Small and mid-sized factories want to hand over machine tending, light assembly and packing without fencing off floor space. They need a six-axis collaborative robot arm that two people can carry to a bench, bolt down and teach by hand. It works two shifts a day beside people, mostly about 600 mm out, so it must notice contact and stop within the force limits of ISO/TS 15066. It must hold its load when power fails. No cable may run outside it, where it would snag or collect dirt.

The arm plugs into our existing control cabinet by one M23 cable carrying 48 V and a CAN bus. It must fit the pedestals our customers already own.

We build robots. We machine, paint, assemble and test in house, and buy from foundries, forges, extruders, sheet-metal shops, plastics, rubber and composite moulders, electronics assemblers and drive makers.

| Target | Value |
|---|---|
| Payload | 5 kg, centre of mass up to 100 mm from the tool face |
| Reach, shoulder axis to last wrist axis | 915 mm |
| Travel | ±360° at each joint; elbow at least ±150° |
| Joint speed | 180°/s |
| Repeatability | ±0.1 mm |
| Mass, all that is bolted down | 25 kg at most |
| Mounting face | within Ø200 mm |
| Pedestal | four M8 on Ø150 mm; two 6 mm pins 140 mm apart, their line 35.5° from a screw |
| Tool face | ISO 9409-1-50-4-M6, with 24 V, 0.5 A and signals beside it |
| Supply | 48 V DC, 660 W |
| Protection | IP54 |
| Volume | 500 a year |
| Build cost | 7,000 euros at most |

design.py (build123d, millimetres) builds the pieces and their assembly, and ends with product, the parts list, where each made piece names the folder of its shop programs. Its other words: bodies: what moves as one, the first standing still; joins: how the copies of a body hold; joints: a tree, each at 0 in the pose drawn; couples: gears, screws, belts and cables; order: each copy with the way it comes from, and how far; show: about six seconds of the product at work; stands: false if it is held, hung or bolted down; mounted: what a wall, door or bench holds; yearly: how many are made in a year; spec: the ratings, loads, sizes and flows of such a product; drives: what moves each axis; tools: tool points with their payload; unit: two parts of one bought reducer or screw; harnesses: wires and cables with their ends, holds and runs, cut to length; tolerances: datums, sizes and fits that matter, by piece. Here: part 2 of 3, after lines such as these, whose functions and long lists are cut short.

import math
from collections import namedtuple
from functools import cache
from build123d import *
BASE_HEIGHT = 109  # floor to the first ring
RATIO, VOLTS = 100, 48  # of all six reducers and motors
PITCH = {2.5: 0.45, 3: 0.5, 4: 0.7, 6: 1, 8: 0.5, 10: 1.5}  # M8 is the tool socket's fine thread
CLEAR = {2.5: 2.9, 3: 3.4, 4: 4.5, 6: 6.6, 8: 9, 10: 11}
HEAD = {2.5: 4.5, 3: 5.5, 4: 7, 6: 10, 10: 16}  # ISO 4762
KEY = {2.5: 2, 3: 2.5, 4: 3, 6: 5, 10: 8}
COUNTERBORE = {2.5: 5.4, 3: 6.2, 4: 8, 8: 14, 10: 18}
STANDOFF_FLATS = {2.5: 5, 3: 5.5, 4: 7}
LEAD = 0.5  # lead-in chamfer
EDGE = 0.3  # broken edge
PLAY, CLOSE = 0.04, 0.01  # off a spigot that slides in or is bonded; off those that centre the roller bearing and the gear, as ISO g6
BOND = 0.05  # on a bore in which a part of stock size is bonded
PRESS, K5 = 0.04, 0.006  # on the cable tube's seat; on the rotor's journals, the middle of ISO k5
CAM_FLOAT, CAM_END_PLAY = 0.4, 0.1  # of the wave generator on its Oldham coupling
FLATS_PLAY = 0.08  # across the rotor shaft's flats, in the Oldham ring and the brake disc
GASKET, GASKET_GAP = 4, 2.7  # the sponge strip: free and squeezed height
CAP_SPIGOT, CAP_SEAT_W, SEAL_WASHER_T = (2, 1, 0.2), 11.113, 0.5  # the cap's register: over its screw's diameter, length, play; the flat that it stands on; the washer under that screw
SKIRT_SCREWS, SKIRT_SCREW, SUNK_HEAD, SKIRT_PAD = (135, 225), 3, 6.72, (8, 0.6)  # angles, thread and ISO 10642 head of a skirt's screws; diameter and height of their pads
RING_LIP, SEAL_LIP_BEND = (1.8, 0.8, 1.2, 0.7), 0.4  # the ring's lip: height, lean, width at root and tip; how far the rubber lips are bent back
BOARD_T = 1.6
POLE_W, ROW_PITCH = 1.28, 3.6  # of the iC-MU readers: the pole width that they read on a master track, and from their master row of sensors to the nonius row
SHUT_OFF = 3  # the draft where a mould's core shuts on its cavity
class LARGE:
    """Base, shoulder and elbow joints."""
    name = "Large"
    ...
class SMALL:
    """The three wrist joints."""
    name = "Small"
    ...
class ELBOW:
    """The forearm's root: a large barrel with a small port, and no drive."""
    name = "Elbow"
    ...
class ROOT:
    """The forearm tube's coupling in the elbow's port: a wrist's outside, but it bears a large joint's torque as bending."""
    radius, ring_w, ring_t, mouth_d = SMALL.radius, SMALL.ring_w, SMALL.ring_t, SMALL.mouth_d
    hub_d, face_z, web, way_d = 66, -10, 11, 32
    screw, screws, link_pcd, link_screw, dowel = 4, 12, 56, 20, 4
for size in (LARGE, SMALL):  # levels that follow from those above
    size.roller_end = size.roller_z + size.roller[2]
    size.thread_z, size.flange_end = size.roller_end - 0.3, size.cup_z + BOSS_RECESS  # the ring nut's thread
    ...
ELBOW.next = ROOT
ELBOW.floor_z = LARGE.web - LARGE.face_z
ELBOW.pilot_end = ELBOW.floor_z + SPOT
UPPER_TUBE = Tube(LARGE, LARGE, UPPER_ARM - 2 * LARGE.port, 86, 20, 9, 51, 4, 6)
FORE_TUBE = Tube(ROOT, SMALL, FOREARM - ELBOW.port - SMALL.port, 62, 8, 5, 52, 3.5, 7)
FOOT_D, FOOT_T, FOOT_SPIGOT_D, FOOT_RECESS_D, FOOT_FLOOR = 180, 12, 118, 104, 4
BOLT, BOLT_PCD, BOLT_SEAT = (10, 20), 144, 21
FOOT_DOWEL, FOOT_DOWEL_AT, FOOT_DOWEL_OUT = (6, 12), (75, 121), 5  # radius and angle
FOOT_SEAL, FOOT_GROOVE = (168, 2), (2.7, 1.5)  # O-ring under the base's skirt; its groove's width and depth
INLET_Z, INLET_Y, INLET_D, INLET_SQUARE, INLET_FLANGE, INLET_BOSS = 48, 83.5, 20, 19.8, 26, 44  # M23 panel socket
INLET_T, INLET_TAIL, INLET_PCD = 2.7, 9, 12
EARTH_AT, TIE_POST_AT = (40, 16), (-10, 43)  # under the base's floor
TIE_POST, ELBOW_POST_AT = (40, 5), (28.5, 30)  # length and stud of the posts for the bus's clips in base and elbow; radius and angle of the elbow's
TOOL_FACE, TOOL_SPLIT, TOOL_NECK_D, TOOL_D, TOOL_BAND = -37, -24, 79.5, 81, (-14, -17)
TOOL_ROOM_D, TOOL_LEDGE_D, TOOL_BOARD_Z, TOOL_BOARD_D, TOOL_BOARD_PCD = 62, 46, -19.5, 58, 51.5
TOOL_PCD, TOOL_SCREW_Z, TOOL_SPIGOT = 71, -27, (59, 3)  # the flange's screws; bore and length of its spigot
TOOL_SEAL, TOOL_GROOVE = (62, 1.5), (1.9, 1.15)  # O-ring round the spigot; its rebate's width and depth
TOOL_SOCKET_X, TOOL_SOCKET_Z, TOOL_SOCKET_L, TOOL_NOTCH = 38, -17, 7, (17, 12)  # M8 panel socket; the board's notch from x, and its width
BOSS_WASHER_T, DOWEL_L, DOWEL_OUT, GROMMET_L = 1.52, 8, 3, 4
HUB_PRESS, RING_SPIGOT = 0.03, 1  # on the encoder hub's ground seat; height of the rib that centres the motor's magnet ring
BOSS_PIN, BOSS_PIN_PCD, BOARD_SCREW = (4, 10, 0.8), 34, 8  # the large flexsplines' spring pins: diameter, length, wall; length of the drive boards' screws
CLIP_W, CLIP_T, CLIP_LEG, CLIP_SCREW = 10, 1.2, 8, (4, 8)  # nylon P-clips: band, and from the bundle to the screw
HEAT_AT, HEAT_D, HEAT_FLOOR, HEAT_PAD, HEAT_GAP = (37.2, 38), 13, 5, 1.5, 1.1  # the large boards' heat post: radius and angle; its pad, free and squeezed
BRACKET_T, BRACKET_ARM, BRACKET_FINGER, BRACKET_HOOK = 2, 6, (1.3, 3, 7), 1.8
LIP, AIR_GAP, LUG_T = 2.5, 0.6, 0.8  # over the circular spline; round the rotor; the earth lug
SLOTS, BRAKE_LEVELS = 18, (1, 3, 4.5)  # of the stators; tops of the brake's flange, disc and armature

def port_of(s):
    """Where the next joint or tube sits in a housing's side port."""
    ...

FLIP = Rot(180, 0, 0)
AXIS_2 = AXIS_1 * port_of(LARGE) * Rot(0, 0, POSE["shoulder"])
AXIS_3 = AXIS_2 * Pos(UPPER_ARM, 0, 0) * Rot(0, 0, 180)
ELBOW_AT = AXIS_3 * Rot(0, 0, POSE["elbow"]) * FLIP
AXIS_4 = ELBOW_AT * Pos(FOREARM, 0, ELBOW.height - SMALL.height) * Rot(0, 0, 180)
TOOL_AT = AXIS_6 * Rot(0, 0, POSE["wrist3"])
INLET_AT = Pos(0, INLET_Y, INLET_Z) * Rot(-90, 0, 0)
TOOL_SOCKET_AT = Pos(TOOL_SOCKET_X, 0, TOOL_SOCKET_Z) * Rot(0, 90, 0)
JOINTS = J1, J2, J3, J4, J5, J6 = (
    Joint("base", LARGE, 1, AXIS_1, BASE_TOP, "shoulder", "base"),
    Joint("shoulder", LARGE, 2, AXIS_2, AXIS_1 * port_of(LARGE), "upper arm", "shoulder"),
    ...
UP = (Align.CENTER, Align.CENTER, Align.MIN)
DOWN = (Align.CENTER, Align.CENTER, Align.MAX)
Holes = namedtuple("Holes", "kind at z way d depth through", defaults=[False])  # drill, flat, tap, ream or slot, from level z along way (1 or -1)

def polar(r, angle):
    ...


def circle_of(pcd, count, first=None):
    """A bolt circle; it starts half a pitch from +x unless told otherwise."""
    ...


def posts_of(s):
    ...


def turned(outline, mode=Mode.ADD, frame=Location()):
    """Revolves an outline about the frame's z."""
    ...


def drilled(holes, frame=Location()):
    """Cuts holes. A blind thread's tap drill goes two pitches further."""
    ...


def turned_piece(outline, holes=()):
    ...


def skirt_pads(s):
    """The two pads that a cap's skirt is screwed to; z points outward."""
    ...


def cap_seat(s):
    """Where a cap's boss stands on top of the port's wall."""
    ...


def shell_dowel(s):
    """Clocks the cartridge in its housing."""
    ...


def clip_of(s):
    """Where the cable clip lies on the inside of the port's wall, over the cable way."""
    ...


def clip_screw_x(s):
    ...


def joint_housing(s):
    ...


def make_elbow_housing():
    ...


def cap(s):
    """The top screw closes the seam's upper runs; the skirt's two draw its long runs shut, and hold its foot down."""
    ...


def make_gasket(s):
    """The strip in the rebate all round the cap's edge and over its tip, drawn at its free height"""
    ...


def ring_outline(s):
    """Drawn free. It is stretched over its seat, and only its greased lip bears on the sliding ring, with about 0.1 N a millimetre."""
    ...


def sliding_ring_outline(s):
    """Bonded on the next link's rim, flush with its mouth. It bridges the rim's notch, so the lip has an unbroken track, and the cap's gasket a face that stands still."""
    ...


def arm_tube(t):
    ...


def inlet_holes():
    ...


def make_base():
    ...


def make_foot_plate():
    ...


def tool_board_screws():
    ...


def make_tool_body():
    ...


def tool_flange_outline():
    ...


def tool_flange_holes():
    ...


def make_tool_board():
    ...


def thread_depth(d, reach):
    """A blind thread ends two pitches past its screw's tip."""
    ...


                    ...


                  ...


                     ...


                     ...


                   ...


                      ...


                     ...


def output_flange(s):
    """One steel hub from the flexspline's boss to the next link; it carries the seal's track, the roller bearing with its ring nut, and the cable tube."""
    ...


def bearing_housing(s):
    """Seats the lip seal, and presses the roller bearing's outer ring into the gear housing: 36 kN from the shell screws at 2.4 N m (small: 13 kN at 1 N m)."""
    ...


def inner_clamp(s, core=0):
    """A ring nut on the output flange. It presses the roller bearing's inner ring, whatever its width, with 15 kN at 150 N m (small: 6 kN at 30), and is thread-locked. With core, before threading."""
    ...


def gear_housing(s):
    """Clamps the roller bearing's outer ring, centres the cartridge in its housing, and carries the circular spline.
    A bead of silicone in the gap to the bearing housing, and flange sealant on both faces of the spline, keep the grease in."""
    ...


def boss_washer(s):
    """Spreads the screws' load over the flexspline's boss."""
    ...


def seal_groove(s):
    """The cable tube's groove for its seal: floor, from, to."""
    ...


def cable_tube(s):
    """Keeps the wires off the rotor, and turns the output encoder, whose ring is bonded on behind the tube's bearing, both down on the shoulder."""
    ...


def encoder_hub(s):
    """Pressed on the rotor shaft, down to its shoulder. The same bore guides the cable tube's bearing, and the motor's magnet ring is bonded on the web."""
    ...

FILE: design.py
def tube_seal_outline(s):
    """Drawn free. It is pushed over a fitting cone into the cable tube's groove, whose flank takes the lip's thrust; the lip runs on the rotor shaft's end, and keeps the grease out of the shaft's bore."""
    floor, back, _ = seal_groove(s)
    inside, root, tip = floor - 0.5, s.shaft_z - 2, s.shaft_z + SEAL_LIP_BEND
    return [(inside, back), (inside + 5, back, EDGE), (inside + 5, root, EDGE), (inside + 2.4, root), (s.shaft_bore + 2.2, tip), (s.shaft_bore + 0.6, tip), (inside, root)]


def heat_post():
    """Leads the bridge's heat from a large board's underside to the rear plate."""
    top = LARGE.post - HEAT_GAP
    return [(CLEAR[3], 0), (HEAT_D, 0, EDGE), (HEAT_D, top, EDGE), (CLEAR[3], top)], [Holes("flat", [(0, 0)], top, -1, COUNTERBORE[3], top - HEAT_FLOOR)]


def heat_posts(s):
    return [polar(*HEAT_AT)] * (s is LARGE)


def winding_room(s):
    """The channel for the front end windings: inside, outside, floor."""
    return s.ball[1] + 5, s.stator_d - 2 * s.rim + 1.2, s.stack_z - s.winding - 1


def motor_housing_turned(s):
    start, hub, room, bore = s.spline_end - LIP, s.ball_z[0] + s.ball[2], winding_room(s)[1], s.stator_d + BOND
    seat = s.ball[1] + PLAY / 2  # the front bearing is bonded in
    step = [(s.gear_d, s.spline_end + 4), (s.collar_d, s.spline_end + 7)] * (s.collar_d < s.gear_d)
    outline = [(s.spline_d, start, EDGE), (s.gear_d, start, EDGE), *step, (s.collar_d, s.motor_end, EDGE), (bore, s.motor_end, EDGE),
               (bore, s.stack_z), (room, s.stack_z), (room, hub), (seat, hub, EDGE), (seat, s.ball_z[0]), (s.ball[1] - 3.5, s.ball_z[0]), (s.ball[1] - 3.5, s.spline_end + 0.7),
               (s.cup_d + 2, s.spline_end + 0.7), (s.cup_d + 2, s.spline_end), (s.spline_d, s.spline_end)]
    half = (s.motor_end - start) / 2  # the tie screws' holes are drilled from both ends
    return outline, [Holes("flat", spline_screws(s), s.spline_end, 1, s.head_room_d, s.screw + 0.5),
                     Holes("drill", tie_screws(s), start, 1, CLEAR[s.light_screw], half, True), Holes("drill", tie_screws(s), s.motor_end, -1, CLEAR[s.light_screw], half, True),
                     Holes("tap", plate_screws(s), s.motor_end, -1, s.light_screw, thread_depth(s.light_screw, s.plate_screw + s.motor_end - s.brake_z))]


def motor_housing(s):
    inside, outside, floor = winding_room(s)
    with BuildPart() as housing:
        add(turned_piece(*motor_housing_turned(s)))
        turned([(inside, floor), (outside, floor), (outside, s.stack_z), (inside, s.stack_z)], Mode.SUBTRACT)
    return housing.part


def rotor_shaft_turned(s, stock=0):
    """With stock, the cam's end, the two journals and the encoder hub's seat before grinding."""
    d, journal, collar, drum = s.ball[0] - PLAY, s.ball[0] + K5 + 2 * stock, s.ball[3] - 0.9, s.rotor_bore - PLAY
    cam, ring, step, end = s.ball[0] - PLAY / 2 + 2 * stock, s.tube_ball[1] + HUB_PRESS + 2 * stock, s.hub_z, s.shaft_end
    (front, rear), wide, low, high, groove = s.ball_z, s.ball[2], s.stack_z - 0.5, s.stack_z + s.stack + 0.5, s.cam_z - s.circlip[2]
    outline = [(s.shaft_bore, s.shaft_z, EDGE), (cam, s.shaft_z, EDGE), (cam, groove), (s.circlip[1], groove), (s.circlip[1], s.cam_z), (cam, s.cam_z), (cam, front - 0.3), (journal, front), (journal, front + wide),
               (collar, front + wide), (collar, low - 1.2), (drum + 2, low - 1.2), (drum + 2, low), (drum, low), (drum, high, LEAD), (collar, high), (collar, rear), (journal, rear), (journal, rear + wide),
               (d, rear + wide + 0.3), (d, step), (ring, step), (ring, end, EDGE), (s.shaft_bore, end, EDGE)]
    return outline, [Holes("drill", circle_of((drum + collar) / 2, s.drum_holes), low - 1.2, 1, 8, high - low + 1.2, True)] if s.drum_holes else []


def shaft_flats(s):
    """From where to where two flats drive the brake disc and the wave generator's Oldham ring."""
    return (s.shaft_z, s.ball_z[0] - 1), (s.brake_z, s.hub_z)


def rotor_shaft(s):
    with BuildPart() as shaft:
        add(turned_piece(*rotor_shaft_turned(s)))
        for low, high in shaft_flats(s):
            with BuildSketch(Plane.XY.offset(low)):
                Circle(s.ball[0])
                Rectangle(2 * s.ball[0], s.flats, mode=Mode.SUBTRACT)
            extrude(amount=high - low, mode=Mode.SUBTRACT)
    return shaft.part


def rear_plate(s):
    """Carries the sprung rear bearing, the brake and the board's standoffs."""
    start, floor, spigot, lip = s.ball_z[1] + 0.5, s.ball_z[1] + s.ball[2] + s.spring[3], s.stator_d + BOND - PLAY / 2, s.spring[1] - 0.6
    outline = [(s.ball[1], start, EDGE), (s.ball[1] + 4, start, EDGE), (s.ball[1] + 4, s.plate_z), (spigot, s.plate_z, EDGE), (spigot, s.motor_end), (s.collar_d, s.motor_end, EDGE),
               (s.collar_d, s.brake_z, LEAD), (lip, s.brake_z, EDGE), (lip, floor), (s.ball[1], floor)]
    return outline, [Holes("drill", plate_screws(s) + tie_screws(s), s.brake_z, -1, CLEAR[s.light_screw], s.brake_z - s.motor_end, True),
                     Holes("tap", brake_screws(s) + posts_of(s) + heat_posts(s), s.brake_z, -1, s.light_screw, s.plate_t, True),
                     Holes("drill", [polar(s.lead_r, s.lead_angle)], s.brake_z, -1, s.lead_hole, s.plate_t, True)]


def drive_board(s):
    with BuildPart() as board:
        with BuildSketch():
            Circle(s.board_d / 2)
            split(bisect_by=Plane.YZ.offset(s.board_flat), keep=Keep.BOTTOM)  # the harness passes here to the side port
            Circle(s.board_hole / 2, mode=Mode.SUBTRACT)
            with Locations(posts_of(s)):
                Circle(s.light_screw / 2 + 0.1, mode=Mode.SUBTRACT)
            for peg in s.motor_pegs:
                with Locations(Pos(*polar(*s.motor_socket[:2])) * Rot(0, 0, s.motor_socket[2]) * Pos(*peg)):
                    Circle(s.peg_d / 2, mode=Mode.SUBTRACT)
        extrude(amount=BOARD_T)
    return board.part


def hook_window(s):
    """The room under a cable bracket's hook, down through its plate."""
    thick, wide, high = BRACKET_FINGER
    with BuildPart() as window:
        with BuildSketch(Plane.XY.offset(-BOARD_T)):
            with Locations((-s.bundle_d / 2 - thick, 0)):
                Rectangle(BRACKET_HOOK + 0.3, wide + 0.6, align=(Align.MAX, Align.CENTER))
        extrude(amount=BOARD_T + BRACKET_T + high - BRACKET_HOOK, taper=SHUT_OFF)
    return window.part


def cable_bracket(s):
    """Slips over the threaded harness and lines the board's hole; the harness is tied on the axis, under the hook of its finger."""
    thick, wide, high = BRACKET_FINGER
    with BuildPart() as bracket:
        with BuildSketch() as plate:
            Circle(s.board_hole / 2 + 1)
            SlotCenterPoint((-s.post_r / 2, 0), (0, 0), BRACKET_ARM)
            fillet(plate.vertices().filter_by_position(Axis.X, -s.board_hole, -1), 1.5)
        extrude(amount=BRACKET_T)
        Cylinder(s.board_hole / 2 - 0.2, BOARD_T, align=DOWN)
        chamfer(bracket.edges().sort_by(Axis.Z)[0], EDGE)
        with BuildSketch(Plane.XY.offset(-BOARD_T)):
            Circle(s.bracket_bore / 2)
            split(bisect_by=Plane.YZ.offset(-s.bundle_d / 2))
            Rectangle(s.board_hole, s.bundle_d + 0.4, align=(Align.MIN, Align.CENTER))
            with Locations((-s.post_r, 0)):
                Circle(CLEAR[s.light_screw] / 2)
        extrude(amount=BOARD_T + BRACKET_T, mode=Mode.SUBTRACT)
        with BuildSketch(Plane.XY.offset(BRACKET_T)):
            with Locations((-s.bundle_d / 2, 0)):
                Rectangle(thick + BRACKET_HOOK, wide, align=(Align.MAX, Align.CENTER))
        extrude(amount=high, taper=SHUT_OFF)
        add(hook_window(s), mode=Mode.SUBTRACT)
    return bracket.part


def make_large_housing(): return joint_housing(LARGE)
def make_small_housing(): return joint_housing(SMALL)
def make_upper_arm_tube(): return arm_tube(UPPER_TUBE)
def make_forearm_tube(): return arm_tube(FORE_TUBE)
def make_tool_flange(): return turned_piece(tool_flange_outline(), tool_flange_holes())
def make_large_cap(): return cap(LARGE)
def make_small_cap(): return cap(SMALL)
def make_elbow_cap(): return cap(ELBOW)
def make_large_ring(): return turned_piece(ring_outline(LARGE))
def make_small_ring(): return turned_piece(ring_outline(SMALL))
def make_large_sliding_ring(): return turned_piece(sliding_ring_outline(LARGE))
def make_small_sliding_ring(): return turned_piece(sliding_ring_outline(SMALL))
def make_large_tube_seal(): return turned_piece(tube_seal_outline(LARGE))
def make_small_tube_seal(): return turned_piece(tube_seal_outline(SMALL))
def make_large_heat_post(): return turned_piece(*heat_post())
def make_large_output_flange(): return turned_piece(*output_flange(LARGE))
def make_small_output_flange(): return turned_piece(*output_flange(SMALL))
def make_large_bearing_housing(): return turned_piece(*bearing_housing(LARGE))
def make_small_bearing_housing(): return turned_piece(*bearing_housing(SMALL))
def make_large_inner_clamp(): return turned_piece(*inner_clamp(LARGE))
def make_small_inner_clamp(): return turned_piece(*inner_clamp(SMALL))
def make_large_gear_housing(): return turned_piece(*gear_housing(LARGE))
def make_small_gear_housing(): return turned_piece(*gear_housing(SMALL))
def make_large_boss_washer(): return boss_washer(LARGE)
def make_small_boss_washer(): return boss_washer(SMALL)
def make_large_cable_tube(): return turned_piece(*cable_tube(LARGE))
def make_small_cable_tube(): return turned_piece(*cable_tube(SMALL))
def make_large_encoder_hub(): return turned_piece(*encoder_hub(LARGE))
def make_small_encoder_hub(): return turned_piece(*encoder_hub(SMALL))
def make_large_motor_housing(): return motor_housing(LARGE)
def make_small_motor_housing(): return motor_housing(SMALL)
def make_large_rotor_shaft(): return rotor_shaft(LARGE)
def make_small_rotor_shaft(): return rotor_shaft(SMALL)
def make_large_rear_plate(): return turned_piece(*rear_plate(LARGE))
def make_small_rear_plate(): return turned_piece(*rear_plate(SMALL))
def make_large_drive_board(): return drive_board(LARGE)
def make_small_drive_board(): return drive_board(SMALL)
def make_large_cable_bracket(): return cable_bracket(LARGE)
def make_small_cable_bracket(): return cable_bracket(SMALL)


# ---------------------------------------------------------------- bought parts
@cache
def make_screw(d, length):
    """ISO 4762"""
    with BuildPart() as screw:
        turned([(0, -length), (d, -length), (d, 0), (HEAD[d], 0), (HEAD[d], d, d / 10), (0, d)])
        with BuildSketch(Plane.XY.offset(d)):
            RegularPolygon(KEY[d] / 2, 6, major_radius=False)
        extrude(amount=-d / 2, mode=Mode.SUBTRACT)
    return screw.part


@cache
def make_sunk_screw(length):
    """ISO 10642"""
    with BuildPart() as screw:
        turned([(0, -length), (SKIRT_SCREW, -length), (SKIRT_SCREW, (SKIRT_SCREW - SUNK_HEAD) / 2), (SUNK_HEAD, 0), (0, 0)])
        with BuildSketch():
            RegularPolygon(SKIRT_SCREW / 3, 6, major_radius=False)
        extrude(amount=-SKIRT_SCREW / 2, mode=Mode.SUBTRACT)
    return screw.part


def make_sealing_washer(s):
    d = s.light_screw
    return turned_piece([(d + 0.2, 0), (2 * d, 0), (2 * d, SEAL_WASHER_T), (d + 0.2, SEAL_WASHER_T)])


def make_spring_pin(d, length, wall):
    """ISO 8752, as it sits in its hole."""
    with BuildPart() as pin:
        turned([(d - 2 * wall, 0), (d, 0, EDGE), (d, length, EDGE), (d - 2 * wall, length)])
        Box(d, wall / 2, length, align=(Align.MIN, Align.CENTER, Align.MIN), mode=Mode.SUBTRACT)
    return pin.part


def make_dowel(d, length=DOWEL_L):
    """ISO 2338"""
    return turned_piece([(0, 0), (d, 0, d / 10), (d, length, d / 10), (0, length)])


def make_o_ring(bore, cord):
    """Drawn free."""
    with BuildPart() as ring:
        Torus((bore + cord) / 2, cord / 2)
    return ring.part


def make_cable_clip(s):
    """Nylon P-clip, screwed shut. The bundle runs along y."""
    loop, bend, upper, end = (s.bundle_d + CLIP_T) / 2, 1 + CLIP_T / 2, 1.5 * CLIP_T + 0.2, clip_screw_x(s) + CLIP_W / 2
    fall = math.degrees(math.asin((loop + CLIP_T / 2 - upper - bend) / (loop + bend)))
    knee = polar(loop + bend, fall)[0]
    with BuildPart() as clip:
        with BuildLine(Plane.XZ) as path:
            Line((end, CLIP_T / 2), (0, CLIP_T / 2))
            CenterArc((0, loop + CLIP_T / 2), loop, -90, -270 - fall)
            CenterArc((knee, upper + bend), bend, 180 - fall, 90 + fall)
            Line((knee, upper), (end, upper))
        with BuildSketch(Plane.YZ.offset(end)):
            Rectangle(CLIP_W, CLIP_T, align=(Align.CENTER, Align.MIN))
        sweep(path=path.line)
        drilled([Holes("drill", [(clip_screw_x(s), 0)], 0, 1, CLEAR[CLIP_SCREW[0]], 3 * CLIP_T)])
        fillet(clip.edges().filter_by(Axis.Z).group_by(Axis.X)[-1], 0.4 * CLIP_W)
    return clip.part


def standoff_depth(length):
    return min(7, length - 1.5)


def make_standoff(d, length, stud):
    with BuildPart() as standoff:
        with BuildSketch():
            RegularPolygon(STANDOFF_FLATS[d] / 2, 6, major_radius=False, rotation=30)
        extrude(amount=length)
        Cylinder(d / 2, stud, align=DOWN)
        drilled([Holes("drill", [(0, 0)], length, -1, d, standoff_depth(length))])
    return standoff.part


def make_ball_ring(sizes, outer):
    """The balls are drawn as a ridge on the inner ring"""
    bore, outside, wide, between = sizes
    seat, race = (outside, between - 0.6) if outer else (bore, between - 0.8)
    return turned_piece([(seat, 0, EDGE), (race, 0), (race, wide / 2 - 0.4), (race + 0.8, wide / 2), (race, wide / 2 + 0.4), (race, wide), (seat, wide, EDGE)])


def make_roller_ring(s, outer):
    """The crossed rollers are drawn as a ridge on the inner ring"""
    bore, outside, wide, pitch, roller = s.roller
    seat, race, half = (outside, pitch + 0.5, 0.7 * roller) if outer else (bore, pitch - 0.5, 0.7 * roller)
    return turned_piece([(seat, 0, LEAD), (race, 0), (race, wide / 2 - half), (race + 2 * half, wide / 2), (race, wide / 2 + half), (race, wide), (seat, wide, LEAD)])


def make_lip_seal(s):
    shaft, high = s.hub_d - PLAY, s.seal_d - s.hub_d + PLAY
    section = [(0.25, 0), (1, 0), (1, 0.9), (0.9, 1), (0.72, 1), (0.72, 0.3), (0.42, 0.3), (0.42, 0.9), (0.2, 0.9), (0, 0.7)]  # shares of its height and width
    return turned_piece([(shaft + u * high, v * s.seal_w) for u, v in section])


def make_grommet(s):
    """As wide inside as the cable tube, so that the plugs pass."""
    return turned_piece([(s.tube_bore, 0, 1), (s.grommet_d + 0.2, 0, EDGE), (s.grommet_d + 0.2, GROMMET_L, EDGE), (s.tube_bore, GROMMET_L)])


def make_lead_bush(s):
    """Lines the hole of the motor's leads."""
    return turned_piece([(s.lead_bore, 0, 0.2), (s.lead_hole + 0.2, 0, 0.2), (s.lead_hole + 0.2, s.plate_t), (s.lead_bore, s.plate_t, 0.2)])


def make_thermal_pad():
    """Drawn at its free thickness."""
    return turned_piece([(0, -HEAT_PAD), (HEAT_D, -HEAT_PAD), (HEAT_D, 0), (0, 0)])


def make_circular_spline(s):
    """Its 202 teeth, and the flexspline's 200, aren't drawn"""
    outside, teeth = s.spline_d - CLOSE, s.cup_d + 0.6
    return turned_piece([(teeth, s.spline_z), (outside, s.spline_z, LEAD), (outside, s.spline_end, LEAD), (teeth, s.spline_end)],
                        [Holes("drill", spline_screws(s), s.spline_z, 1, CLEAR[s.screw], s.spline_w), Holes("drill", tie_screws(s), s.spline_z, 1, CLEAR[s.light_screw], s.spline_w)])


def make_flexspline(s):
    boss, floor, end = s.boss_d - CLOSE, s.cup_z + 3, s.spline_end - 0.3
    return turned_piece([(s.tube_d + 1, s.cup_z), (boss, s.cup_z, EDGE), (boss, floor), (s.cup_d - 0.4, floor, LEAD), (s.cup_d - 0.4, s.spline_z - 1), (s.cup_d + 0.4, s.spline_z), (s.cup_d + 0.4, end),
                         (s.cup_d - 1.4, end), (s.cup_d - 1.4, floor + 0.6, EDGE), (boss, floor + 0.6), (boss, s.cup_z + s.boss_t), (s.tube_d + 1, s.cup_z + s.boss_t)],
                        [Holes("drill", at, s.cup_z, 1, d, s.boss_t) for at, d in ((boss_screws(s), CLEAR[s.boss_screw[0]]), (boss_pins(s), BOSS_PIN[0])) if at])


def two_flats(d, flats, low, high, angle=0, mode=Mode.SUBTRACT):
    """A bore or a body with two flats, which run along x turned by angle."""
    with BuildSketch(Plane.XY.offset(low)) as section:
        Circle(d / 2)
        Rectangle(2 * d, flats, rotation=angle, mode=Mode.INTERSECT)
    return extrude(section.sketch, amount=high - low, mode=mode)


def make_oldham_ring(s):
    """Slides along x on the shaft's flats, and along y in the cam, which so centres itself in the mesh. Its bore is ordered H7 across the flats."""
    outside, flats, thick = s.oldham
    with BuildPart() as ring:
        two_flats(outside, flats, s.cam_z, s.cam_z + thick, 90, Mode.ADD)
        two_flats(s.ball[0] + CAM_FLOAT, s.flats + FLATS_PLAY, s.cam_z, s.cam_z + thick)
    return ring.part


def make_wave_generator(s):
    """The cam with its thin ball bearing, drawn round"""
    outside, race, end, hub = s.cup_d - 1.6, 0.75 * s.cup_d, s.spline_end - 0.5, s.ball[3] - 0.9
    (ring, flats, thick), bore, back = s.oldham, s.ball[0] + CAM_FLOAT, s.ball_z[0] - CAM_END_PLAY
    with BuildPart() as cam:
        turned([(bore, s.cam_z), (race, s.cam_z), (race, s.cam_z + 1), (outside - 3, s.cam_z + 1), (outside - 3, s.cam_z), (outside, s.cam_z, EDGE), (outside, end, EDGE), (outside - 3, end), (outside - 3, end - 1),
                (race, end - 1), (race, end), (hub, end), (hub, back), (bore, back)])
        two_flats(ring + CAM_FLOAT, flats + PLAY / 2, s.cam_z, s.cam_z + thick, 90)
    return cam.part


def make_circlip(s):
    """DIN 471"""
    thick, groove, _, back, lug = s.circlip
    with BuildPart() as ring:
        with BuildSketch():
            with Locations((0.2 * back, 0)):
                Circle(groove / 2 + 0.8 * back)
            with Locations((-groove / 2, 0)):
                RectangleRounded(1.6 * lug, 3 * lug, 1)
            Circle(groove / 2, mode=Mode.SUBTRACT)
            Rectangle(groove, lug, align=(Align.MAX, Align.CENTER), mode=Mode.SUBTRACT)
            with Locations((-groove / 2 - 0.3 * lug, lug), (-groove / 2 - 0.3 * lug, -lug)):
                Circle(0.22 * lug, mode=Mode.SUBTRACT)
        extrude(amount=thick)
    return ring.part


def make_stator(s):
    with BuildPart() as stack:
        with BuildSketch():
            Circle(s.stator_d / 2)
            Circle(s.gap_d / 2, mode=Mode.SUBTRACT)
            with PolarLocations(s.gap_d / 2, SLOTS):
                Rectangle(2.4, 1.2, mode=Mode.SUBTRACT)
        extrude(amount=s.stack)
        chamfer(stack.edges().filter_by(GeomType.CIRCLE).group_by(SortBy.RADIUS)[-1], EDGE)
    return stack.part


def make_windings(s):
    """The end turns of the coils, on both faces of the stack"""
    inside, outside = s.gap_d + 2.6, s.stator_d - 2 * s.rim
    with BuildPart() as windings:
        for foot, head in ((0, -s.winding), (s.stack, s.stack + s.winding)):
            turned([(inside, foot), (outside, foot), (outside, head, LEAD), (inside, head, LEAD)])
            with Locations((0, 0, head)), PolarLocations((inside + outside) / 4, SLOTS, s.lead_angle + 180 / SLOTS):
                Box(outside - inside, 0.8, 1.5 * s.winding, mode=Mode.SUBTRACT)
    return windings.part


def make_magnet_rotor(s):
    outside = s.gap_d / 2 - AIR_GAP
    with BuildPart() as rotor:
        turned([(s.rotor_bore, -0.5, EDGE), (2 * outside, -0.5), (2 * outside, s.stack + 0.5), (s.rotor_bore, s.stack + 0.5, EDGE)])
        with Locations((0, 0, s.stack / 2)), PolarLocations(outside, s.poles):
            Box(outside - s.rotor_bore / 2, 0.5, s.stack + 1, mode=Mode.SUBTRACT)
    return rotor.part


def make_wave_washer(s):
    outside, inside, sheet, high = s.spring
    rims = [Edge.make_spline([(*polar(d / 2, a), (high - sheet) * (1 + math.cos(math.radians(3 * a))) / 2) for a in range(0, 360, 10)], periodic=True) for d in (inside, outside)]
    with BuildPart() as washer:
        extrude(Face.make_surface_from_curves(*rims), amount=sheet, dir=(0, 0, 1))
    return washer.part


def make_brake_body(s):
    """Friction flange, three spacer sleeves and the coil's pot."""
    bore, (flange, _, pot) = s.ball[0] + 1, BRAKE_LEVELS
    with BuildPart() as body:
        turned([(bore, 0), (s.brake_d, 0), (s.brake_d, flange), (bore, flange)])
        with Locations(brake_screws(s)):
            Cylinder(s.light_screw / 2 + 0.9, pot, align=UP)
        turned([(bore, pot), (s.brake_d, pot), (s.brake_d, s.brake_h, 1.5), (bore, s.brake_h)])
        drilled([Holes("drill", brake_screws(s), 0, 1, CLEAR[s.light_screw], s.brake_h), Holes("flat", brake_screws(s), s.brake_head_z - s.brake_z, 1, HEAD[s.light_screw] + 0.6, s.brake_h)])
    return body.part


def make_brake_armature(s):
    _, low, high = BRAKE_LEVELS
    return turned_piece([(s.ball[0] + 1, low), (s.brake_d - 2, low), (s.brake_d - 2, high), (s.ball[0] + 1, high)], [Holes("drill", brake_screws(s), low, 1, s.light_screw + 2, high - low)])


def make_brake_disc(s):
    """Drawn released."""
    low, high, outside = BRAKE_LEVELS[0] + 0.1, BRAKE_LEVELS[1] - 0.1, s.brake_pcd - s.light_screw - 3
    with BuildPart() as disc:
        turned([(0, low), (outside, low), (outside, high), (0, high)])
        two_flats(s.ball[0], s.flats + FLATS_PLAY, low, high)
    return disc.part


def make_motor_encoder_ring(s):
    _, inside, outside = s.encoder_d
    return turned_piece([(inside, s.ring_z, LEAD), (outside, s.ring_z), (outside, s.track_z), (inside, s.track_z)])


def make_output_encoder_ring(s):
    """Its collar stands on the tube bearing's inner ring."""
    bore, collar, outside = s.tube_ball[0], s.tube_ball[3] - 1, s.encoder_d[0]
    return turned_piece([(bore, s.ring_z, 0.15), (collar, s.ring_z), (collar, s.ring_z + 0.5), (outside, s.ring_z + 0.5), (outside, s.track_z), (bore, s.track_z)])


def inlet_pins():
    """Four power pins, then four for signals."""
    pins = circle_of(INLET_PCD, 8, -67.5)
    return pins[:4], pins[4:]


def make_base_socket():
    """M23 panel socket with a square flange."""
    with BuildPart() as socket:
        with BuildSketch():
            RectangleRounded(INLET_FLANGE, INLET_FLANGE, 3)
            with Locations(inlet_holes()[2].at):
                Circle(CLEAR[2.5] / 2, mode=Mode.SUBTRACT)
        extrude(amount=INLET_T)
        turned([(0, -INLET_TAIL), (INLET_D - 0.2, -INLET_TAIL, LEAD), (INLET_D - 0.2, 0), (21, 0), (21, 10), (23, 11), (23, 20, LEAD), (19, 20), (19, 7), (0, 7)])
        for pins, d in zip(inlet_pins(), (2, 1)):
            with Locations([(x, y, 7) for x, y in pins]):
                Cylinder(d / 2, 9, align=UP)
    return socket.part


def tool_socket_pins():
    return [*circle_of(3.4, 7), (0, 0)]


def make_tool_socket():
    """M8 panel socket, eight ways."""
    with BuildPart() as socket:
        turned([(0, -TOOL_SOCKET_L), (8, -TOOL_SOCKET_L, EDGE), (8, 0), (10, 0), (10, 3, EDGE), (8, 3), (8, 0.5), (5.4, 0.5), (5.4, 2.5), (0, 2.5)])
        drilled([Holes("drill", tool_socket_pins(), 2.5, -1, 0.7, 4)])
    return socket.part


# ---------------------------------------------------------------- where the copies go
def axes(s): return [j.frame for j in JOINTS if j.size is s]
def outputs(s): return [j.output for j in JOINTS if j.size is s]
def on_axes(s, piece, *levels): return [frame * Pos(0, 0, z) * piece for frame in axes(s) for z in levels or [0]]
def on_outputs(s, piece, z=0): return [frame * Pos(0, 0, z) * piece for frame in outputs(s)]


TUBE_PORTS = {LARGE: [AXIS_2 * port_of(LARGE), AXIS_3 * port_of(LARGE)], SMALL: [ELBOW_AT * port_of(ELBOW), AXIS_4 * port_of(SMALL)]}
ROOT_AT = TUBE_PORTS[SMALL][0]
HUBS = {LARGE: outputs(LARGE) + TUBE_PORTS[LARGE], SMALL: outputs(SMALL) + TUBE_PORTS[SMALL][1:]}
EARTH_Z = BASE_HEIGHT + LARGE.face_z - LARGE.web
CAPS = {LARGE: axes(LARGE), SMALL: axes(SMALL), ELBOW: [ELBOW_AT]}
POST_ENDS = {LARGE: Pos(*TIE_POST_AT, EARTH_Z - TIE_POST[0]) * Rot(0, 180, 0), SMALL: ELBOW_AT * Pos(*polar(*ELBOW_POST_AT), ELBOW.floor_z + TIE_POST[0]) * Rot(0, 0, 90)}
CLIPS = {s: [*(frame * clip_of(s) for frame in axes(s)), end * Pos(-clip_screw_x(s), 0, 0)] for s, end in POST_ENDS.items()}  # the fourth is on the post in the base, or in the elbow

Fastener = namedtuple("Fastener", "d length frames at z head stud", defaults=[0])  # head: the way it looks along z; with a stud, it is a standoff
FASTENERS = {
    "Elbow standoff": Fastener(CLIP_SCREW[0], TIE_POST[0], [ELBOW_AT], [polar(*ELBOW_POST_AT)], ELBOW.floor_z, 1, TIE_POST[1]),
    **{f"{s.name} cap screw": Fastener(s.light_screw, s.cap_screw, [frame * cap_seat(s) for frame in CAPS[s]], [(0, 0)], s.cap_floor + SEAL_WASHER_T, 1) for s in CAPS},
    "Base bolt": Fastener(*BOLT, [Location()], circle_of(BOLT_PCD, 4), BOLT_SEAT, 1),
    "Forearm screw": Fastener(ROOT.screw, ROOT.link_screw, [ROOT_AT], circle_of(ROOT.link_pcd, ROOT.screws), ROOT.face_z - ROOT.web, -1),
    "Base socket screw": Fastener(2.5, 8, [INLET_AT], inlet_holes()[2].at, INLET_T, 1),
    "Earth screw": Fastener(4, 8, [Location()], [EARTH_AT], EARTH_Z - LUG_T, -1),
    "Base tie post": Fastener(CLIP_SCREW[0], TIE_POST[0], [Location()], [TIE_POST_AT], EARTH_Z, -1, TIE_POST[1]),
    "Large heat post screw": Fastener(3, 10, axes(LARGE), heat_posts(LARGE), LARGE.brake_z + HEAT_FLOOR, 1),
    "Tool board screw": Fastener(2.5, 5, [TOOL_AT], tool_board_screws(), TOOL_BOARD_Z - BOARD_T, -1),
    "Tool flange screw": Fastener(3, 10, [TOOL_AT], circle_of(TOOL_PCD, 6), TOOL_SCREW_Z, -1)}

for s in (LARGE, SMALL):
    front, back, other = posts_of(s)
    FASTENERS |= {
        f"{s.name} link screw": Fastener(s.screw, s.link_screw, HUBS[s], circle_of(s.link_pcd, s.screws), s.face_z - s.web, -1),
        f"{s.name} shell screw": Fastener(s.screw, s.shell_screw, axes(s), circle_of(s.shell_pcd, s.screws), s.flange_z, -1),
        f"{s.name} clamp screw": Fastener(3, s.clamp_screw, axes(s), clamp_screws(s), s.flange_z, -1),
        f"{s.name} spline screw": Fastener(s.screw, s.spline_screw, axes(s), spline_screws(s), s.spline_end, 1),
        f"{s.name} boss screw": Fastener(*s.boss_screw, outputs(s), boss_screws(s), s.cup_z + s.boss_t + BOSS_WASHER_T, 1),
        f"{s.name} plate screw": Fastener(s.light_screw, s.plate_screw, axes(s), plate_screws(s), s.brake_z, 1),
        f"{s.name} tie screw": Fastener(s.light_screw, s.tie_screw, axes(s), tie_screws(s), s.brake_z, 1),
        f"{s.name} clip screw": Fastener(*CLIP_SCREW, CLIPS[s], [(clip_screw_x(s), 0)], 2 * CLIP_T + 0.2, 1),
        f"{s.name} brake screw": Fastener(s.light_screw, s.brake_screw, axes(s), brake_screws(s), s.brake_head_z, 1),
        f"{s.name} board standoff": Fastener(s.light_screw, s.post, axes(s), posts_of(s), s.brake_z, 1, s.stud),
        f"{s.name} board screw": Fastener(s.light_screw, BOARD_SCREW, axes(s), [front, other], s.board_z + BOARD_T, 1),
        f"{s.name} bracket screw": Fastener(s.light_screw, BOARD_SCREW, axes(s), [back], s.board_z + BOARD_T + BRACKET_T, 1)}


def fastened(name):
    f = FASTENERS[name]
    piece = make_standoff(f.d, f.length, f.stud) if f.stud else make_screw(f.d, f.length)
    return [frame * Pos(0, 0, f.z) * Pos(*at) * (FLIP if f.head < 0 else Location()) * piece for frame in f.frames for at in f.at]


def skirt_screws(s): return [frame * pad * Pos(0, 0, s.skirt_r - s.pad_r) * make_sunk_screw(s.skirt_screw) for frame in CAPS[s] for pad in skirt_pads(s)]
def sealing_washers(s): return [frame * cap_seat(s) * Pos(0, 0, s.cap_floor) * make_sealing_washer(s) for frame in CAPS[s]]


if __name__ == "__main__":
    assembly = Compound(children=[
        Location() * make_foot_plate(),  # Foot plate-1
        Location() * make_base(),  # Base-1
        Pos(0, 0, FOOT_T - FOOT_GROOVE[1] / 2) * make_o_ring(*FOOT_SEAL),  # Foot seal-1
        Pos(*polar(*FOOT_DOWEL_AT), FOOT_T + FOOT_DOWEL_OUT - FOOT_DOWEL[1]) * make_dowel(*FOOT_DOWEL),  # Foot dowel-1
        INLET_AT * make_base_socket(),  # Base socket-1
        TUBE_PORTS[LARGE][0] * make_upper_arm_tube(),  # Upper arm tube-1
        ELBOW_AT * make_elbow_housing(),  # Elbow housing-1
        ELBOW_AT * make_elbow_cap(),  # Elbow cap-1
        ELBOW_AT * make_gasket(ELBOW),  # Elbow gasket-1
        ROOT_AT * make_forearm_tube(),  # Forearm tube-1
        ROOT_AT * Pos(ROOT.link_pcd / 2, 0, ROOT.face_z - DOWEL_OUT) * make_dowel(ROOT.dowel),  # Forearm dowel-1
        TOOL_AT * make_tool_body(),  # Tool body-1
        TOOL_AT * make_tool_flange(),  # Tool flange-1
        TOOL_AT * Pos(0, 0, TOOL_SPLIT + TOOL_GROOVE[1] / 2) * make_o_ring(*TOOL_SEAL),  # Tool seal-1
        TOOL_AT * Pos(0, 0, TOOL_BOARD_Z) * FLIP * make_tool_board(),  # Tool board-1
        TOOL_AT * TOOL_SOCKET_AT * make_tool_socket(),  # Tool socket-1
        TOOL_AT * Pos(-TOOL_PCD / 2, 0, TOOL_SPLIT - DOWEL_OUT) * make_dowel(SMALL.dowel),  # Tool dowel-1
        *[copy for copy in on_axes(LARGE, make_large_housing())],  # Large housing
        *[copy for copy in on_axes(LARGE, make_large_cap())],  # Large cap
        *[copy for copy in on_axes(LARGE, make_gasket(LARGE))],  # Large gasket
        *[copy for copy in on_outputs(LARGE, make_large_output_flange())],  # Large output flange
        *[copy for copy in on_axes(LARGE, make_large_bearing_housing())],  # Large bearing housing
        *[copy for copy in on_outputs(LARGE, make_large_inner_clamp())],  # Large inner clamp
        *[copy for copy in on_axes(LARGE, make_large_gear_housing())],  # Large gear housing
        *[copy for copy in on_outputs(LARGE, make_large_boss_washer(), LARGE.cup_z + LARGE.boss_t)],  # Large boss washer
        *[copy for copy in on_outputs(LARGE, make_large_cable_tube())],  # Large cable tube
        *[copy for copy in on_outputs(LARGE, make_large_tube_seal())],  # Large tube seal
        *[copy for copy in on_axes(LARGE, make_large_motor_housing())],  # Large motor housing
        *[copy for copy in on_axes(LARGE, make_large_rotor_shaft())],  # Large rotor shaft
        *[copy for copy in on_axes(LARGE, make_large_rear_plate())],  # Large rear plate
        *[place * Pos(*polar(LARGE.lead_r, LARGE.lead_angle), LARGE.plate_z) * make_lead_bush(LARGE) for place in axes(LARGE)],  # Large lead bush
        *[place * Pos(*polar(*HEAT_AT), LARGE.brake_z) * make_large_heat_post() for place in axes(LARGE)],  # Large heat post
        *[place * Pos(*polar(*HEAT_AT), LARGE.board_z) * make_thermal_pad() for place in axes(LARGE)],  # Large thermal pad
        *[copy for copy in fastened("Large heat post screw")],  # Large heat post screw
        *[copy for copy in on_axes(LARGE, make_large_drive_board(), LARGE.board_z)],  # Large drive board
        *[copy for copy in on_axes(LARGE, make_large_cable_bracket(), LARGE.board_z + BOARD_T)],  # Large cable bracket
        *[copy for copy in on_axes(LARGE, make_lip_seal(LARGE), LARGE.nose_z)],  # Large lip seal
        *[copy for copy in on_outputs(LARGE, make_grommet(LARGE), LARGE.nose_z)],  # Large grommet
        *[copy for copy in on_axes(LARGE, make_roller_ring(LARGE, True), LARGE.roller_z)],  # Large roller bearing outer ring
        *[copy for copy in on_outputs(LARGE, make_roller_ring(LARGE, False), LARGE.roller_z)],  # Large roller bearing inner ring
        *[copy for copy in on_axes(LARGE, make_circular_spline(LARGE))],  # Large circular spline
        *[copy for copy in on_outputs(LARGE, make_flexspline(LARGE))],  # Large flexspline
        *[place * Pos(*at, LARGE.cup_z - BOSS_PIN[1] / 2) * pin for pin in [make_spring_pin(*BOSS_PIN)] for place in outputs(LARGE) for at in boss_pins(LARGE)],  # Large spring pin
        *[copy for copy in on_axes(LARGE, make_wave_generator(LARGE))],  # Large wave generator
        *[copy for copy in on_axes(LARGE, make_oldham_ring(LARGE))],  # Large Oldham ring
        *[copy for copy in on_axes(LARGE, make_circlip(LARGE), LARGE.cam_z - LARGE.circlip[0])],  # Large circlip
        *[copy for copy in on_axes(LARGE, make_stator(LARGE), LARGE.stack_z)],  # Large motor stator
        *[copy for copy in on_axes(LARGE, make_windings(LARGE), LARGE.stack_z)],  # Large motor windings
        *[copy for copy in on_axes(LARGE, make_magnet_rotor(LARGE), LARGE.stack_z)],  # Large motor rotor
        *[copy for copy in on_axes(LARGE, make_ball_ring(LARGE.ball, True), *LARGE.ball_z)],  # Large ball bearing outer ring
        *[copy for copy in on_axes(LARGE, make_ball_ring(LARGE.ball, False), *LARGE.ball_z)],  # Large ball bearing inner ring
        *[copy for copy in on_axes(LARGE, make_wave_washer(LARGE), LARGE.ball_z[1] + LARGE.ball[2])],  # Large wave washer
        *[copy for copy in on_axes(LARGE, make_brake_body(LARGE), LARGE.brake_z)],  # Large brake body
        *[copy for copy in on_axes(LARGE, make_brake_armature(LARGE), LARGE.brake_z)],  # Large brake armature
        *[copy for copy in on_axes(LARGE, make_brake_disc(LARGE), LARGE.brake_z)],  # Large brake disc
        *[copy for copy in on_axes(LARGE, make_large_encoder_hub())],  # Large encoder hub
        *[copy for copy in on_axes(LARGE, make_ball_ring(LARGE.tube_ball, True), LARGE.tube_ball_z)],  # Large tube bearing outer ring
        *[copy for copy in on_outputs(LARGE, make_ball_ring(LARGE.tube_ball, False), LARGE.tube_ball_z)],  # Large tube bearing inner ring
        *[copy for copy in on_axes(LARGE, make_motor_encoder_ring(LARGE))],  # Large motor encoder ring
        *[copy for copy in on_outputs(LARGE, make_output_encoder_ring(LARGE))],  # Large output encoder ring
        *[place * ring for ring in [make_large_ring()] for place in axes(LARGE) + TUBE_PORTS[LARGE]],  # Large ring
        *[place * Pos(0, 0, -LARGE.ring_w / 2) * ring for ring in [make_large_sliding_ring()] for place in axes(LARGE) + TUBE_PORTS[LARGE]],  # Large sliding ring
        *[place * Pos(LARGE.link_pcd / 2, 0, LARGE.face_z - DOWEL_OUT) * make_dowel(LARGE.dowel) for place in HUBS[LARGE]],  # Large dowel
        *[place * Pos(*shell_dowel(LARGE), LARGE.seat_z + DOWEL_OUT - DOWEL_L) * make_dowel(LARGE.dowel) for place in axes(LARGE)],  # Large shell dowel
        *[place * make_cable_clip(LARGE) for place in CLIPS[LARGE]],  # Large cable clip
        *[copy for copy in fastened("Large clip screw")],  # Large clip screw
        *[copy for copy in fastened("Large tie screw")],  # Large tie screw
        *[copy for copy in fastened("Large link screw")],  # Large link screw
        *[copy for copy in fastened("Large shell screw")],  # Large shell screw
        *[copy for copy in fastened("Large clamp screw")],  # Large clamp screw
        *[copy for copy in fastened("Large spline screw")],  # Large spline screw
        *[copy for copy in fastened("Large boss screw")],  # Large boss screw
        *[copy for copy in fastened("Large plate screw")],  # Large plate screw
        *[copy for copy in fastened("Large brake screw")],  # Large brake screw
        *[copy for copy in fastened("Large cap screw")],  # Large cap screw
        *[copy for copy in sealing_washers(LARGE)],  # Large sealing washer
        *[copy for copy in skirt_screws(LARGE)],  # Large skirt screw
        *[copy for copy in fastened("Large board standoff")],  # Large board standoff
        *[copy for copy in fastened("Large board screw")],  # Large board screw
        *[copy for copy in fastened("Large bracket screw")],  # Large bracket screw
        *[copy for copy in on_axes(SMALL, make_small_housing())],  # Small housing
        *[copy for copy in on_axes(SMALL, make_small_cap())],  # Small cap
        *[copy for copy in on_axes(SMALL, make_gasket(SMALL))],  # Small gasket
        *[copy for copy in on_outputs(SMALL, make_small_output_flange())],  # Small output flange
        *[copy for copy in on_axes(SMALL, make_small_bearing_housing())],  # Small bearing housing
        *[copy for copy in on_outputs(SMALL, make_small_inner_clamp())],  # Small inner clamp
        *[copy for copy in on_axes(SMALL, make_small_gear_housing())],  # Small gear housing
        *[copy for copy in on_outputs(SMALL, make_small_boss_washer(), SMALL.cup_z + SMALL.boss_t)],  # Small boss washer
        *[copy for copy in on_outputs(SMALL, make_small_cable_tube())],  # Small cable tube
        *[copy for copy in on_outputs(SMALL, make_small_tube_seal())],  # Small tube seal
        *[copy for copy in on_axes(SMALL, make_small_motor_housing())],  # Small motor housing
        *[copy for copy in on_axes(SMALL, make_small_rotor_shaft())],  # Small rotor shaft
        *[copy for copy in on_axes(SMALL, make_small_rear_plate())],  # Small rear plate
        *[place * Pos(*polar(SMALL.lead_r, SMALL.lead_angle), SMALL.plate_z) * make_lead_bush(SMALL) for place in axes(SMALL)],  # Small lead bush
        *[copy for copy in on_axes(SMALL, make_small_drive_board(), SMALL.board_z)],  # Small drive board
        *[copy for copy in on_axes(SMALL, make_small_cable_bracket(), SMALL.board_z + BOARD_T)],  # Small cable bracket
        *[copy for copy in on_axes(SMALL, make_lip_seal(SMALL), SMALL.nose_z)],  # Small lip seal
        *[copy for copy in on_outputs(SMALL, make_grommet(SMALL), SMALL.nose_z)],  # Small grommet
        *[copy for copy in on_axes(SMALL, make_roller_ring(SMALL, True), SMALL.roller_z)],  # Small roller bearing outer ring
        *[copy for copy in on_outputs(SMALL, make_roller_ring(SMALL, False), SMALL.roller_z)],  # Small roller bearing inner ring
        *[copy for copy in on_axes(SMALL, make_circular_spline(SMALL))],  # Small circular spline
        *[copy for copy in on_outputs(SMALL, make_flexspline(SMALL))],  # Small flexspline
        *[copy for copy in on_axes(SMALL, make_wave_generator(SMALL))],  # Small wave generator
        *[copy for copy in on_axes(SMALL, make_oldham_ring(SMALL))],  # Small Oldham ring
        *[copy for copy in on_axes(SMALL, make_circlip(SMALL), SMALL.cam_z - SMALL.circlip[0])],  # Small circlip
        *[copy for copy in on_axes(SMALL, make_stator(SMALL), SMALL.stack_z)],  # Small motor stator
        *[copy for copy in on_axes(SMALL, make_windings(SMALL), SMALL.stack_z)],  # Small motor windings
        *[copy for copy in on_axes(SMALL, make_magnet_rotor(SMALL), SMALL.stack_z)],  # Small motor rotor
        *[copy for copy in on_axes(SMALL, make_ball_ring(SMALL.ball, True), *SMALL.ball_z)],  # Small ball bearing outer ring
        *[copy for copy in on_axes(SMALL, make_ball_ring(SMALL.ball, False), *SMALL.ball_z)],  # Small ball bearing inner ring
        *[copy for copy in on_axes(SMALL, make_wave_washer(SMALL), SMALL.ball_z[1] + SMALL.ball[2])],  # Small wave washer
        *[copy for copy in on_axes(SMALL, make_brake_body(SMALL), SMALL.brake_z)],  # Small brake body
        *[copy for copy in on_axes(SMALL, make_brake_armature(SMALL), SMALL.brake_z)],  # Small brake armature
        *[copy for copy in on_axes(SMALL, make_brake_disc(SMALL), SMALL.brake_z)],  # Small brake disc
        *[copy for copy in on_axes(SMALL, make_small_encoder_hub())],  # Small encoder hub
        *[copy for copy in on_axes(SMALL, make_ball_ring(SMALL.tube_ball, True), SMALL.tube_ball_z)],  # Small tube bearing outer ring
        *[copy for copy in on_outputs(SMALL, make_ball_ring(SMALL.tube_ball, False), SMALL.tube_ball_z)],  # Small tube bearing inner ring
        *[copy for copy in on_axes(SMALL, make_motor_encoder_ring(SMALL))],  # Small motor encoder ring
        *[copy for copy in on_outputs(SMALL, make_output_encoder_ring(SMALL))],  # Small output encoder ring
        *[place * ring for ring in [make_small_ring()] for place in axes(SMALL) + TUBE_PORTS[SMALL]],  # Small ring
        *[place * Pos(0, 0, -SMALL.ring_w / 2) * ring for ring in [make_small_sliding_ring()] for place in axes(SMALL) + TUBE_PORTS[SMALL]],  # Small sliding ring
        *[place * Pos(SMALL.link_pcd / 2, 0, SMALL.face_z - DOWEL_OUT) * make_dowel(SMALL.dowel) for place in HUBS[SMALL]],  # Small dowel
        *[place * Pos(*shell_dowel(SMALL), SMALL.seat_z + DOWEL_OUT - DOWEL_L) * make_dowel(SMALL.dowel) for place in axes(SMALL)],  # Small shell dowel
        *[place * make_cable_clip(SMALL) for place in CLIPS[SMALL]],  # Small cable clip
        *[copy for copy in fastened("Small clip screw")],  # Small clip screw
        *[copy for copy in fastened("Small tie screw")],  # Small tie screw
        *[copy for copy in fastened("Small link screw")],  # Small link screw
        *[copy for copy in fastened("Small shell screw")],  # Small shell screw
        *[copy for copy in fastened("Small clamp screw")],  # Small clamp screw
        *[copy for copy in fastened("Small spline screw")],  # Small spline screw
        *[copy for copy in fastened("Small boss screw")],  # Small boss screw
        *[copy for copy in fastened("Small plate screw")],  # Small plate screw
        *[copy for copy in fastened("Small brake screw")],  # Small brake screw
        *[copy for copy in fastened("Small cap screw")],  # Small cap screw
        *[copy for copy in sealing_washers(SMALL)],  # Small sealing washer
        *[copy for copy in skirt_screws(SMALL)],  # Small skirt screw
        *[copy for copy in fastened("Small board standoff")],  # Small board standoff
        *[copy for copy in fastened("Small board screw")],  # Small board screw
        *[copy for copy in fastened("Small bracket screw")],  # Small bracket screw
        *[copy for copy in fastened("Elbow standoff")],  # Elbow standoff
        *[copy for copy in fastened("Elbow cap screw")],  # Elbow cap screw
        *[copy for copy in sealing_washers(ELBOW)],  # Elbow sealing washer
        *[copy for copy in skirt_screws(ELBOW)],  # Elbow skirt screw
        *[copy for copy in fastened("Forearm screw")],  # Forearm screw
        *[copy for copy in fastened("Base bolt")],  # Base bolt
        *[copy for copy in fastened("Base socket screw")],  # Base socket screw
        *[copy for copy in fastened("Earth screw")],  # Earth screw
        *[copy for copy in fastened("Base tie post")],  # Base tie post
        *[copy for copy in fastened("Tool board screw")],  # Tool board screw
        *[copy for copy in fastened("Tool flange screw")],  # Tool flange screw
    ])


# ---------------------------------------------------------------- the parts list
GREY, BLACK, PLAIN = "#c4c4c4 paint", "#141414 paint", "aluminium"
CAST, BAR = "aluminium A356", "aluminium 6061-T6"  # the castings come from the foundry as T6
GRAMS = {  # of the bought parts, large and small
    "lip seal": (11, 4), "grommet": (0.55, 0.33), "lead bush": (0.16, 0.04), "roller bearing outer ring": (173, 70.7), "roller bearing inner ring": (127, 49.3), "circular spline": (210, 75), "flexspline": (84, 30),
    "wave generator": (104, 37), "Oldham ring": (22, 8), "circlip": (1.8, 0.8), "motor stator": (227, 69.3), "motor windings": (169, 43), "motor rotor": (140, 44), "wave washer": (1, 0.37),
    "brake body": (165, 48), "brake armature": (24, 10), "brake disc": (10, 4), "motor encoder ring": (17, 3.2), "output encoder ring": (9, 6.4),
    "ball bearing outer ring": (15, 5.4), "ball bearing inner ring": (7, 2.6), "tube bearing outer ring": (2.4, 1.1), "tube bearing inner ring": (1.8, 0.8), "cable clip": (0.55, 0.5)}


def made(material, finish, *names):
    return {name: {"folder": name.lower().replace(" ", "_"), "material": material, "finish": finish} for name in names}


def both(*kinds):
    return [f"{s.name} {kind}" for kind in kinds for s in (LARGE, SMALL)]


def bought_units(s):
    roller = "crossed roller bearing {} x {} x {}, split outer ring, {} kN".format(*s.roller[:3], 24.3 if s is LARGE else 8.36)
    ball = "deep groove ball bearing {}-2RS, {} x {} x {}, sealed on both sides".format(s.ball_name, *s.ball[:3])  # keeps the gear's grease from motor and brake
    tube_ball = "deep groove ball bearing {}-ZZ, {} x {} x {}".format(s.tube_ball_name, *s.tube_ball[:3])
    reducer = f"strain wave reducer, hollow high-torque cup component set {s.gear} with Oldham coupling, {RATIO} to 1, {s.gear_torque} N m"  # spline, boss and coupling are bored and drilled to order
    motor = f"frameless torque motor {s.stator_d} x {s.stack}, bore {s.rotor_bore}, {s.motor_torque} N m, 48 V"
    brake = f"slim spring-applied brake {s.brake_torque} N m, 48 V, bore {s.ball[0]}, {s.brake_d} x {s.brake_h}"
    units = {
        "lip seal": (f"rotary shaft seal {s.hub_d} x {s.seal_d} x {s.seal_w}, slim, nbr", "rubber", "black rubber"),
        "grommet": (f"cable grommet {s.grommet_d} x {s.tube_bore} x {GROMMET_L}, EPDM", "rubber", "black rubber"),
        "cable clip": (f"nylon P-clip {s.bundle_d} mm, {CLIP_W} wide, M{CLIP_SCREW[0]}, black", "PA6", "black plastic"),
        "ball bearing outer ring": (ball, "bearing steel", "bright steel"), "ball bearing inner ring": (ball, "bearing steel", "bright steel"),
        "tube bearing outer ring": (tube_ball, "bearing steel", "bright steel"), "tube bearing inner ring": (tube_ball, "bearing steel", "bright steel"),
        "Oldham ring": (reducer, "bearing steel", "bright steel"),
        "lead bush": (f"cable grommet sleeve {s.lead_hole} x {s.lead_bore} x {s.plate_t}, silicone", "rubber", "black rubber"),
        "roller bearing outer ring": (roller, "bearing steel", "bright steel"), "roller bearing inner ring": (roller, "bearing steel", "bright steel"),
        "circular spline": (reducer, "cast iron", "grey steel"), "flexspline": (reducer, "alloy steel", "bright steel"), "wave generator": (reducer, "bearing steel", "bright steel"),
        "circlip": ("shaft circlip DIN 471 {} x {}, groove {} x {}".format(s.ball[0], *s.circlip[:3]), "spring steel", "blackened steel"),
        "motor stator": (motor, "laminated silicon steel", "steel"), "motor windings": (motor, "copper, potted", "copper"), "motor rotor": (motor, "steel ring with neodymium magnets", "nickel"),
        "wave washer": ("wave spring washer {} x {} x {}, 40 N".format(*s.spring), "spring steel", "bright steel"),
        "brake body": (brake, "mild steel S235", "zinc steel"), "brake armature": (brake, "mild steel S235", "grey steel"), "brake disc": (brake, "steel disc with linings", "blackened steel"),
        "motor encoder ring": (f"incremental magnetic encoder ring {s.encoder_d[2]}, bore {s.encoder_d[1]} H7, axial track, {s.pole_pairs[1]} pairs of {POLE_W} mm poles", "steel with rubber-bonded ferrite", "blackened steel"),
        "output encoder ring": (f"absolute magnetic encoder ring {s.encoder_d[0]}, bore {s.tube_ball[0]} H7, axial nonius tracks, {s.pole_pairs[0]} pairs of {POLE_W} mm poles, 19 bit", "steel with rubber-bonded ferrite", "blackened steel")}
    pieces = {f"{s.name} {kind}": {"bought": name, "material": material, "finish": finish, "grams": GRAMS[kind][s is SMALL]} for kind, (name, material, finish) in units.items()}
    for kind in ("circlip", "wave washer", "cable clip"):
        pieces[f"{s.name} {kind}"]["flexible"] = True
    return pieces | {f"{s.name} {kind}": {"bought": f"ISO2338 {s.dowel}x{DOWEL_L}"} for kind in ("dowel", "shell dowel")}


def thread(male, d, start, end):
    return {"male": male, "d": d, "pitch": PITCH[d], "from": [0, 0, start], "to": [0, 0, end]}


def bought_fastener(name, f):
    """Blackened screws are class 12.9, plated ones 8.8. The caps' screws have a nylon patch; all others but the earth screw, and the standoffs, go in with thread lock, which also seals their holes."""
    if not f.stud:
        return {"bought": f"ISO4762 M{f.d}x{f.length}", "finish": "zinc steel" if name in ("Base bolt", "Earth screw") else "blackened steel"}
    grams = round(0.00785 * (0.866 * STANDOFF_FLATS[f.d] ** 2 * f.length), 1)
    return {"bought": f"male-female hexagon standoff M{f.d} x {f.length} + {f.stud}, {STANDOFF_FLATS[f.d]} across flats, steel", "material": "free-cutting steel 11SMnPb30", "finish": "zinc steel", "grams": grams,
            "threads": [thread(True, f.d, 0, -f.stud), thread(False, f.d, f.length, f.length - standoff_depth(f.length))]}


PIECES = {
    **made(CAST, GREY, "Base", "Upper arm tube", "Elbow housing", "Forearm tube", *both("housing")),
    **made("steel C45", BLACK, "Foot plate"), **made(BAR, BLACK, "Tool body", "Tool flange"),
    **made("PC-ABS V0", "#101010 plastic", "Elbow cap", *both("cap")),
    **made("PA6", "white plastic", *both("cable bracket")),
    **made("rubber NBR", "black rubber", *both("ring", "tube seal")), **made("aluminium 5052-H32", "black anodised", *both("sliding ring")),
    **made(BAR, PLAIN, "Large heat post", *both("bearing housing", "gear housing", "motor housing", "rear plate", "cable tube")),
    **made("steel C45", "steel", *both("output flange", "inner clamp", "rotor shaft", "encoder hub")), **made("stainless steel 304", "stainless steel", *both("boss washer")),
    **made("FR4", "green plastic", "Tool board", *both("drive board")),
    **bought_units(LARGE), **bought_units(SMALL), **{name: bought_fastener(name, f) for name, f in FASTENERS.items()},
    **{f"{s.name} gasket": {"bought": f"self-adhesive EPDM foam sealing strip {s.gasket_w} x {GASKET}, closed cell, cut to length", "material": "foam", "finish": "black foam"} for s in (ELBOW, LARGE, SMALL)},
    **{f"{s.name} skirt screw": {"bought": f"ISO10642 M{SKIRT_SCREW}x{s.skirt_screw}", "finish": "blackened steel"} for s in CAPS},
    **{f"{s.name} sealing washer": {"bought": f"nylon sealing washer for M{s.light_screw}, {2 * s.light_screw:g} x {SEAL_WASHER_T}", "material": "PA6", "finish": "black plastic"} for s in CAPS},
    "Large spring pin": {"bought": "slotted spring pin ISO 8752 {} x {}".format(*BOSS_PIN), "material": "spring steel", "finish": "blackened steel", "grams": 0.6},  # four shear at 380 N m; the screws' friction adds 180
    "Large thermal pad": {"bought": f"self-adhesive thermal gap pad {HEAT_D} x {HEAT_PAD}, 3 W/mK, soft silicone", "material": "silicone", "finish": "grey plastic", "grams": 0.5},
    "Tool dowel": {"bought": f"ISO2338 {SMALL.dowel}x{DOWEL_L}"},
    "Forearm dowel": {"bought": f"ISO2338 {ROOT.dowel}x{DOWEL_L}"},
    "Foot dowel": {"bought": "ISO2338 {}x{}".format(*FOOT_DOWEL)},
    "Foot seal": {"bought": "ORING {}x{}".format(*FOOT_SEAL)},
    "Tool seal": {"bought": "ORING {}x{}".format(*TOOL_SEAL)},
    "Base socket": {"bought": "circular connector M23, 8 pins (3 + earth + 4), square flange, 300 V, 30 A, IP67", "material": "brass, nickel plated", "finish": "nickel", "grams": 48},
    "Tool socket": {"bought": "circular connector M8 A, 8 pins, screw-in with leads, 30 V, 1.5 A, IP67", "material": "brass, nickel plated", "finish": "nickel", "grams": 4,
                    "threads": [thread(True, 8, 0, -TOOL_SOCKET_L)]}}


# ---------------------------------------------------------------- what moves with what, and how it goes together
def point(frame, x=0, y=0, z=0):
    return [round(v, 4) for v in (frame * Pos(x, y, z)).position]


def way(frame, x=0, y=0, z=1):
    return [round(v, 7) for v in (frame * Pos(x, y, z)).position - frame.position]


def nth(name, number):
    """The copies of a piece that belong to the nth joint or coupling of its size."""
    each = len(FASTENERS[name].at) if name in FASTENERS else LARGE.boss_pins if "spring pin" in name else 2 if "ball bearing" in name or "skirt screw" in name else 1
    return [f"{name}-{(number - 1) * each + k + 1}" for k in range(each)]


def of(j, *kinds):
    return [copy for kind in kinds for copy in nth(f"{j.size.name} {kind}", j.number)]


def only(*names):
    return [copy for name in names for copy in nth(name, 1)]


def at_tube_ends(s, *kinds, numbers=(4, 5)):
    return [copy for kind in kinds for number in numbers for copy in nth(f"{s.name} {kind}", number)]


def cooling(j):
    return ("heat post", "heat post screw", "thermal pad") * (j.size is LARGE)


def pinning(j):
    return ("spring pin",) * bool(j.size.boss_pins)


def on_post(s):
    """The clip and its screw on the post in the base (large) or in the elbow (small)."""
    return [f"{s.name} {kind}-{len(CLIPS[s])}" for kind in ("cable clip", "clip screw")]


BODIES = {
    "base": only("Foot plate", "Foot seal", "Foot dowel", "Base", "Base bolt", "Base socket", "Base socket screw", "Base tie post", "Earth screw") + on_post(LARGE),
    "shoulder": [],
    "upper arm": only("Upper arm tube") + at_tube_ends(LARGE, "ring", "sliding ring", "dowel", "link screw"),
    "forearm": only("Elbow housing", "Elbow cap", "Elbow gasket", "Elbow standoff", "Elbow cap screw", "Elbow sealing washer", "Elbow skirt screw", "Forearm tube", "Forearm dowel", "Forearm screw")
    + on_post(SMALL) + at_tube_ends(SMALL, "ring", "sliding ring") + at_tube_ends(SMALL, "dowel", "link screw", numbers=[4]),
    "first wrist link": [],
    "second wrist link": [],
    "tool end": only("Tool body", "Tool flange", "Tool seal", "Tool board", "Tool socket", "Tool dowel", "Tool board screw", "Tool flange screw")}
RIMS = {  # the link that each sliding ring is bonded to
    LARGE: ("Base-1", "Large housing-1", "Elbow housing-1", "Large housing-2", "Large housing-3"),
    SMALL: ("Small housing-2", "Small housing-3", "Tool body-1", "Elbow housing-1", "Small housing-1")}
JOINS = [["Tool dowel-1", "Tool body-1", "press"], ["Foot dowel-1", "Foot plate-1", "press"], ["Elbow gasket-1", "Elbow cap-1", "glue"],
         *([copy, "Upper arm tube-1", "press"] for copy in at_tube_ends(LARGE, "ring", "dowel")),
         *([copy, "Forearm tube-1", "press"] for copy in (*at_tube_ends(SMALL, "ring"), "Forearm dowel-1", "Small dowel-4")),
         *([f"{s.name} sliding ring-{number}", link, "glue"] for s in RIMS for number, link in enumerate(RIMS[s], 1))]
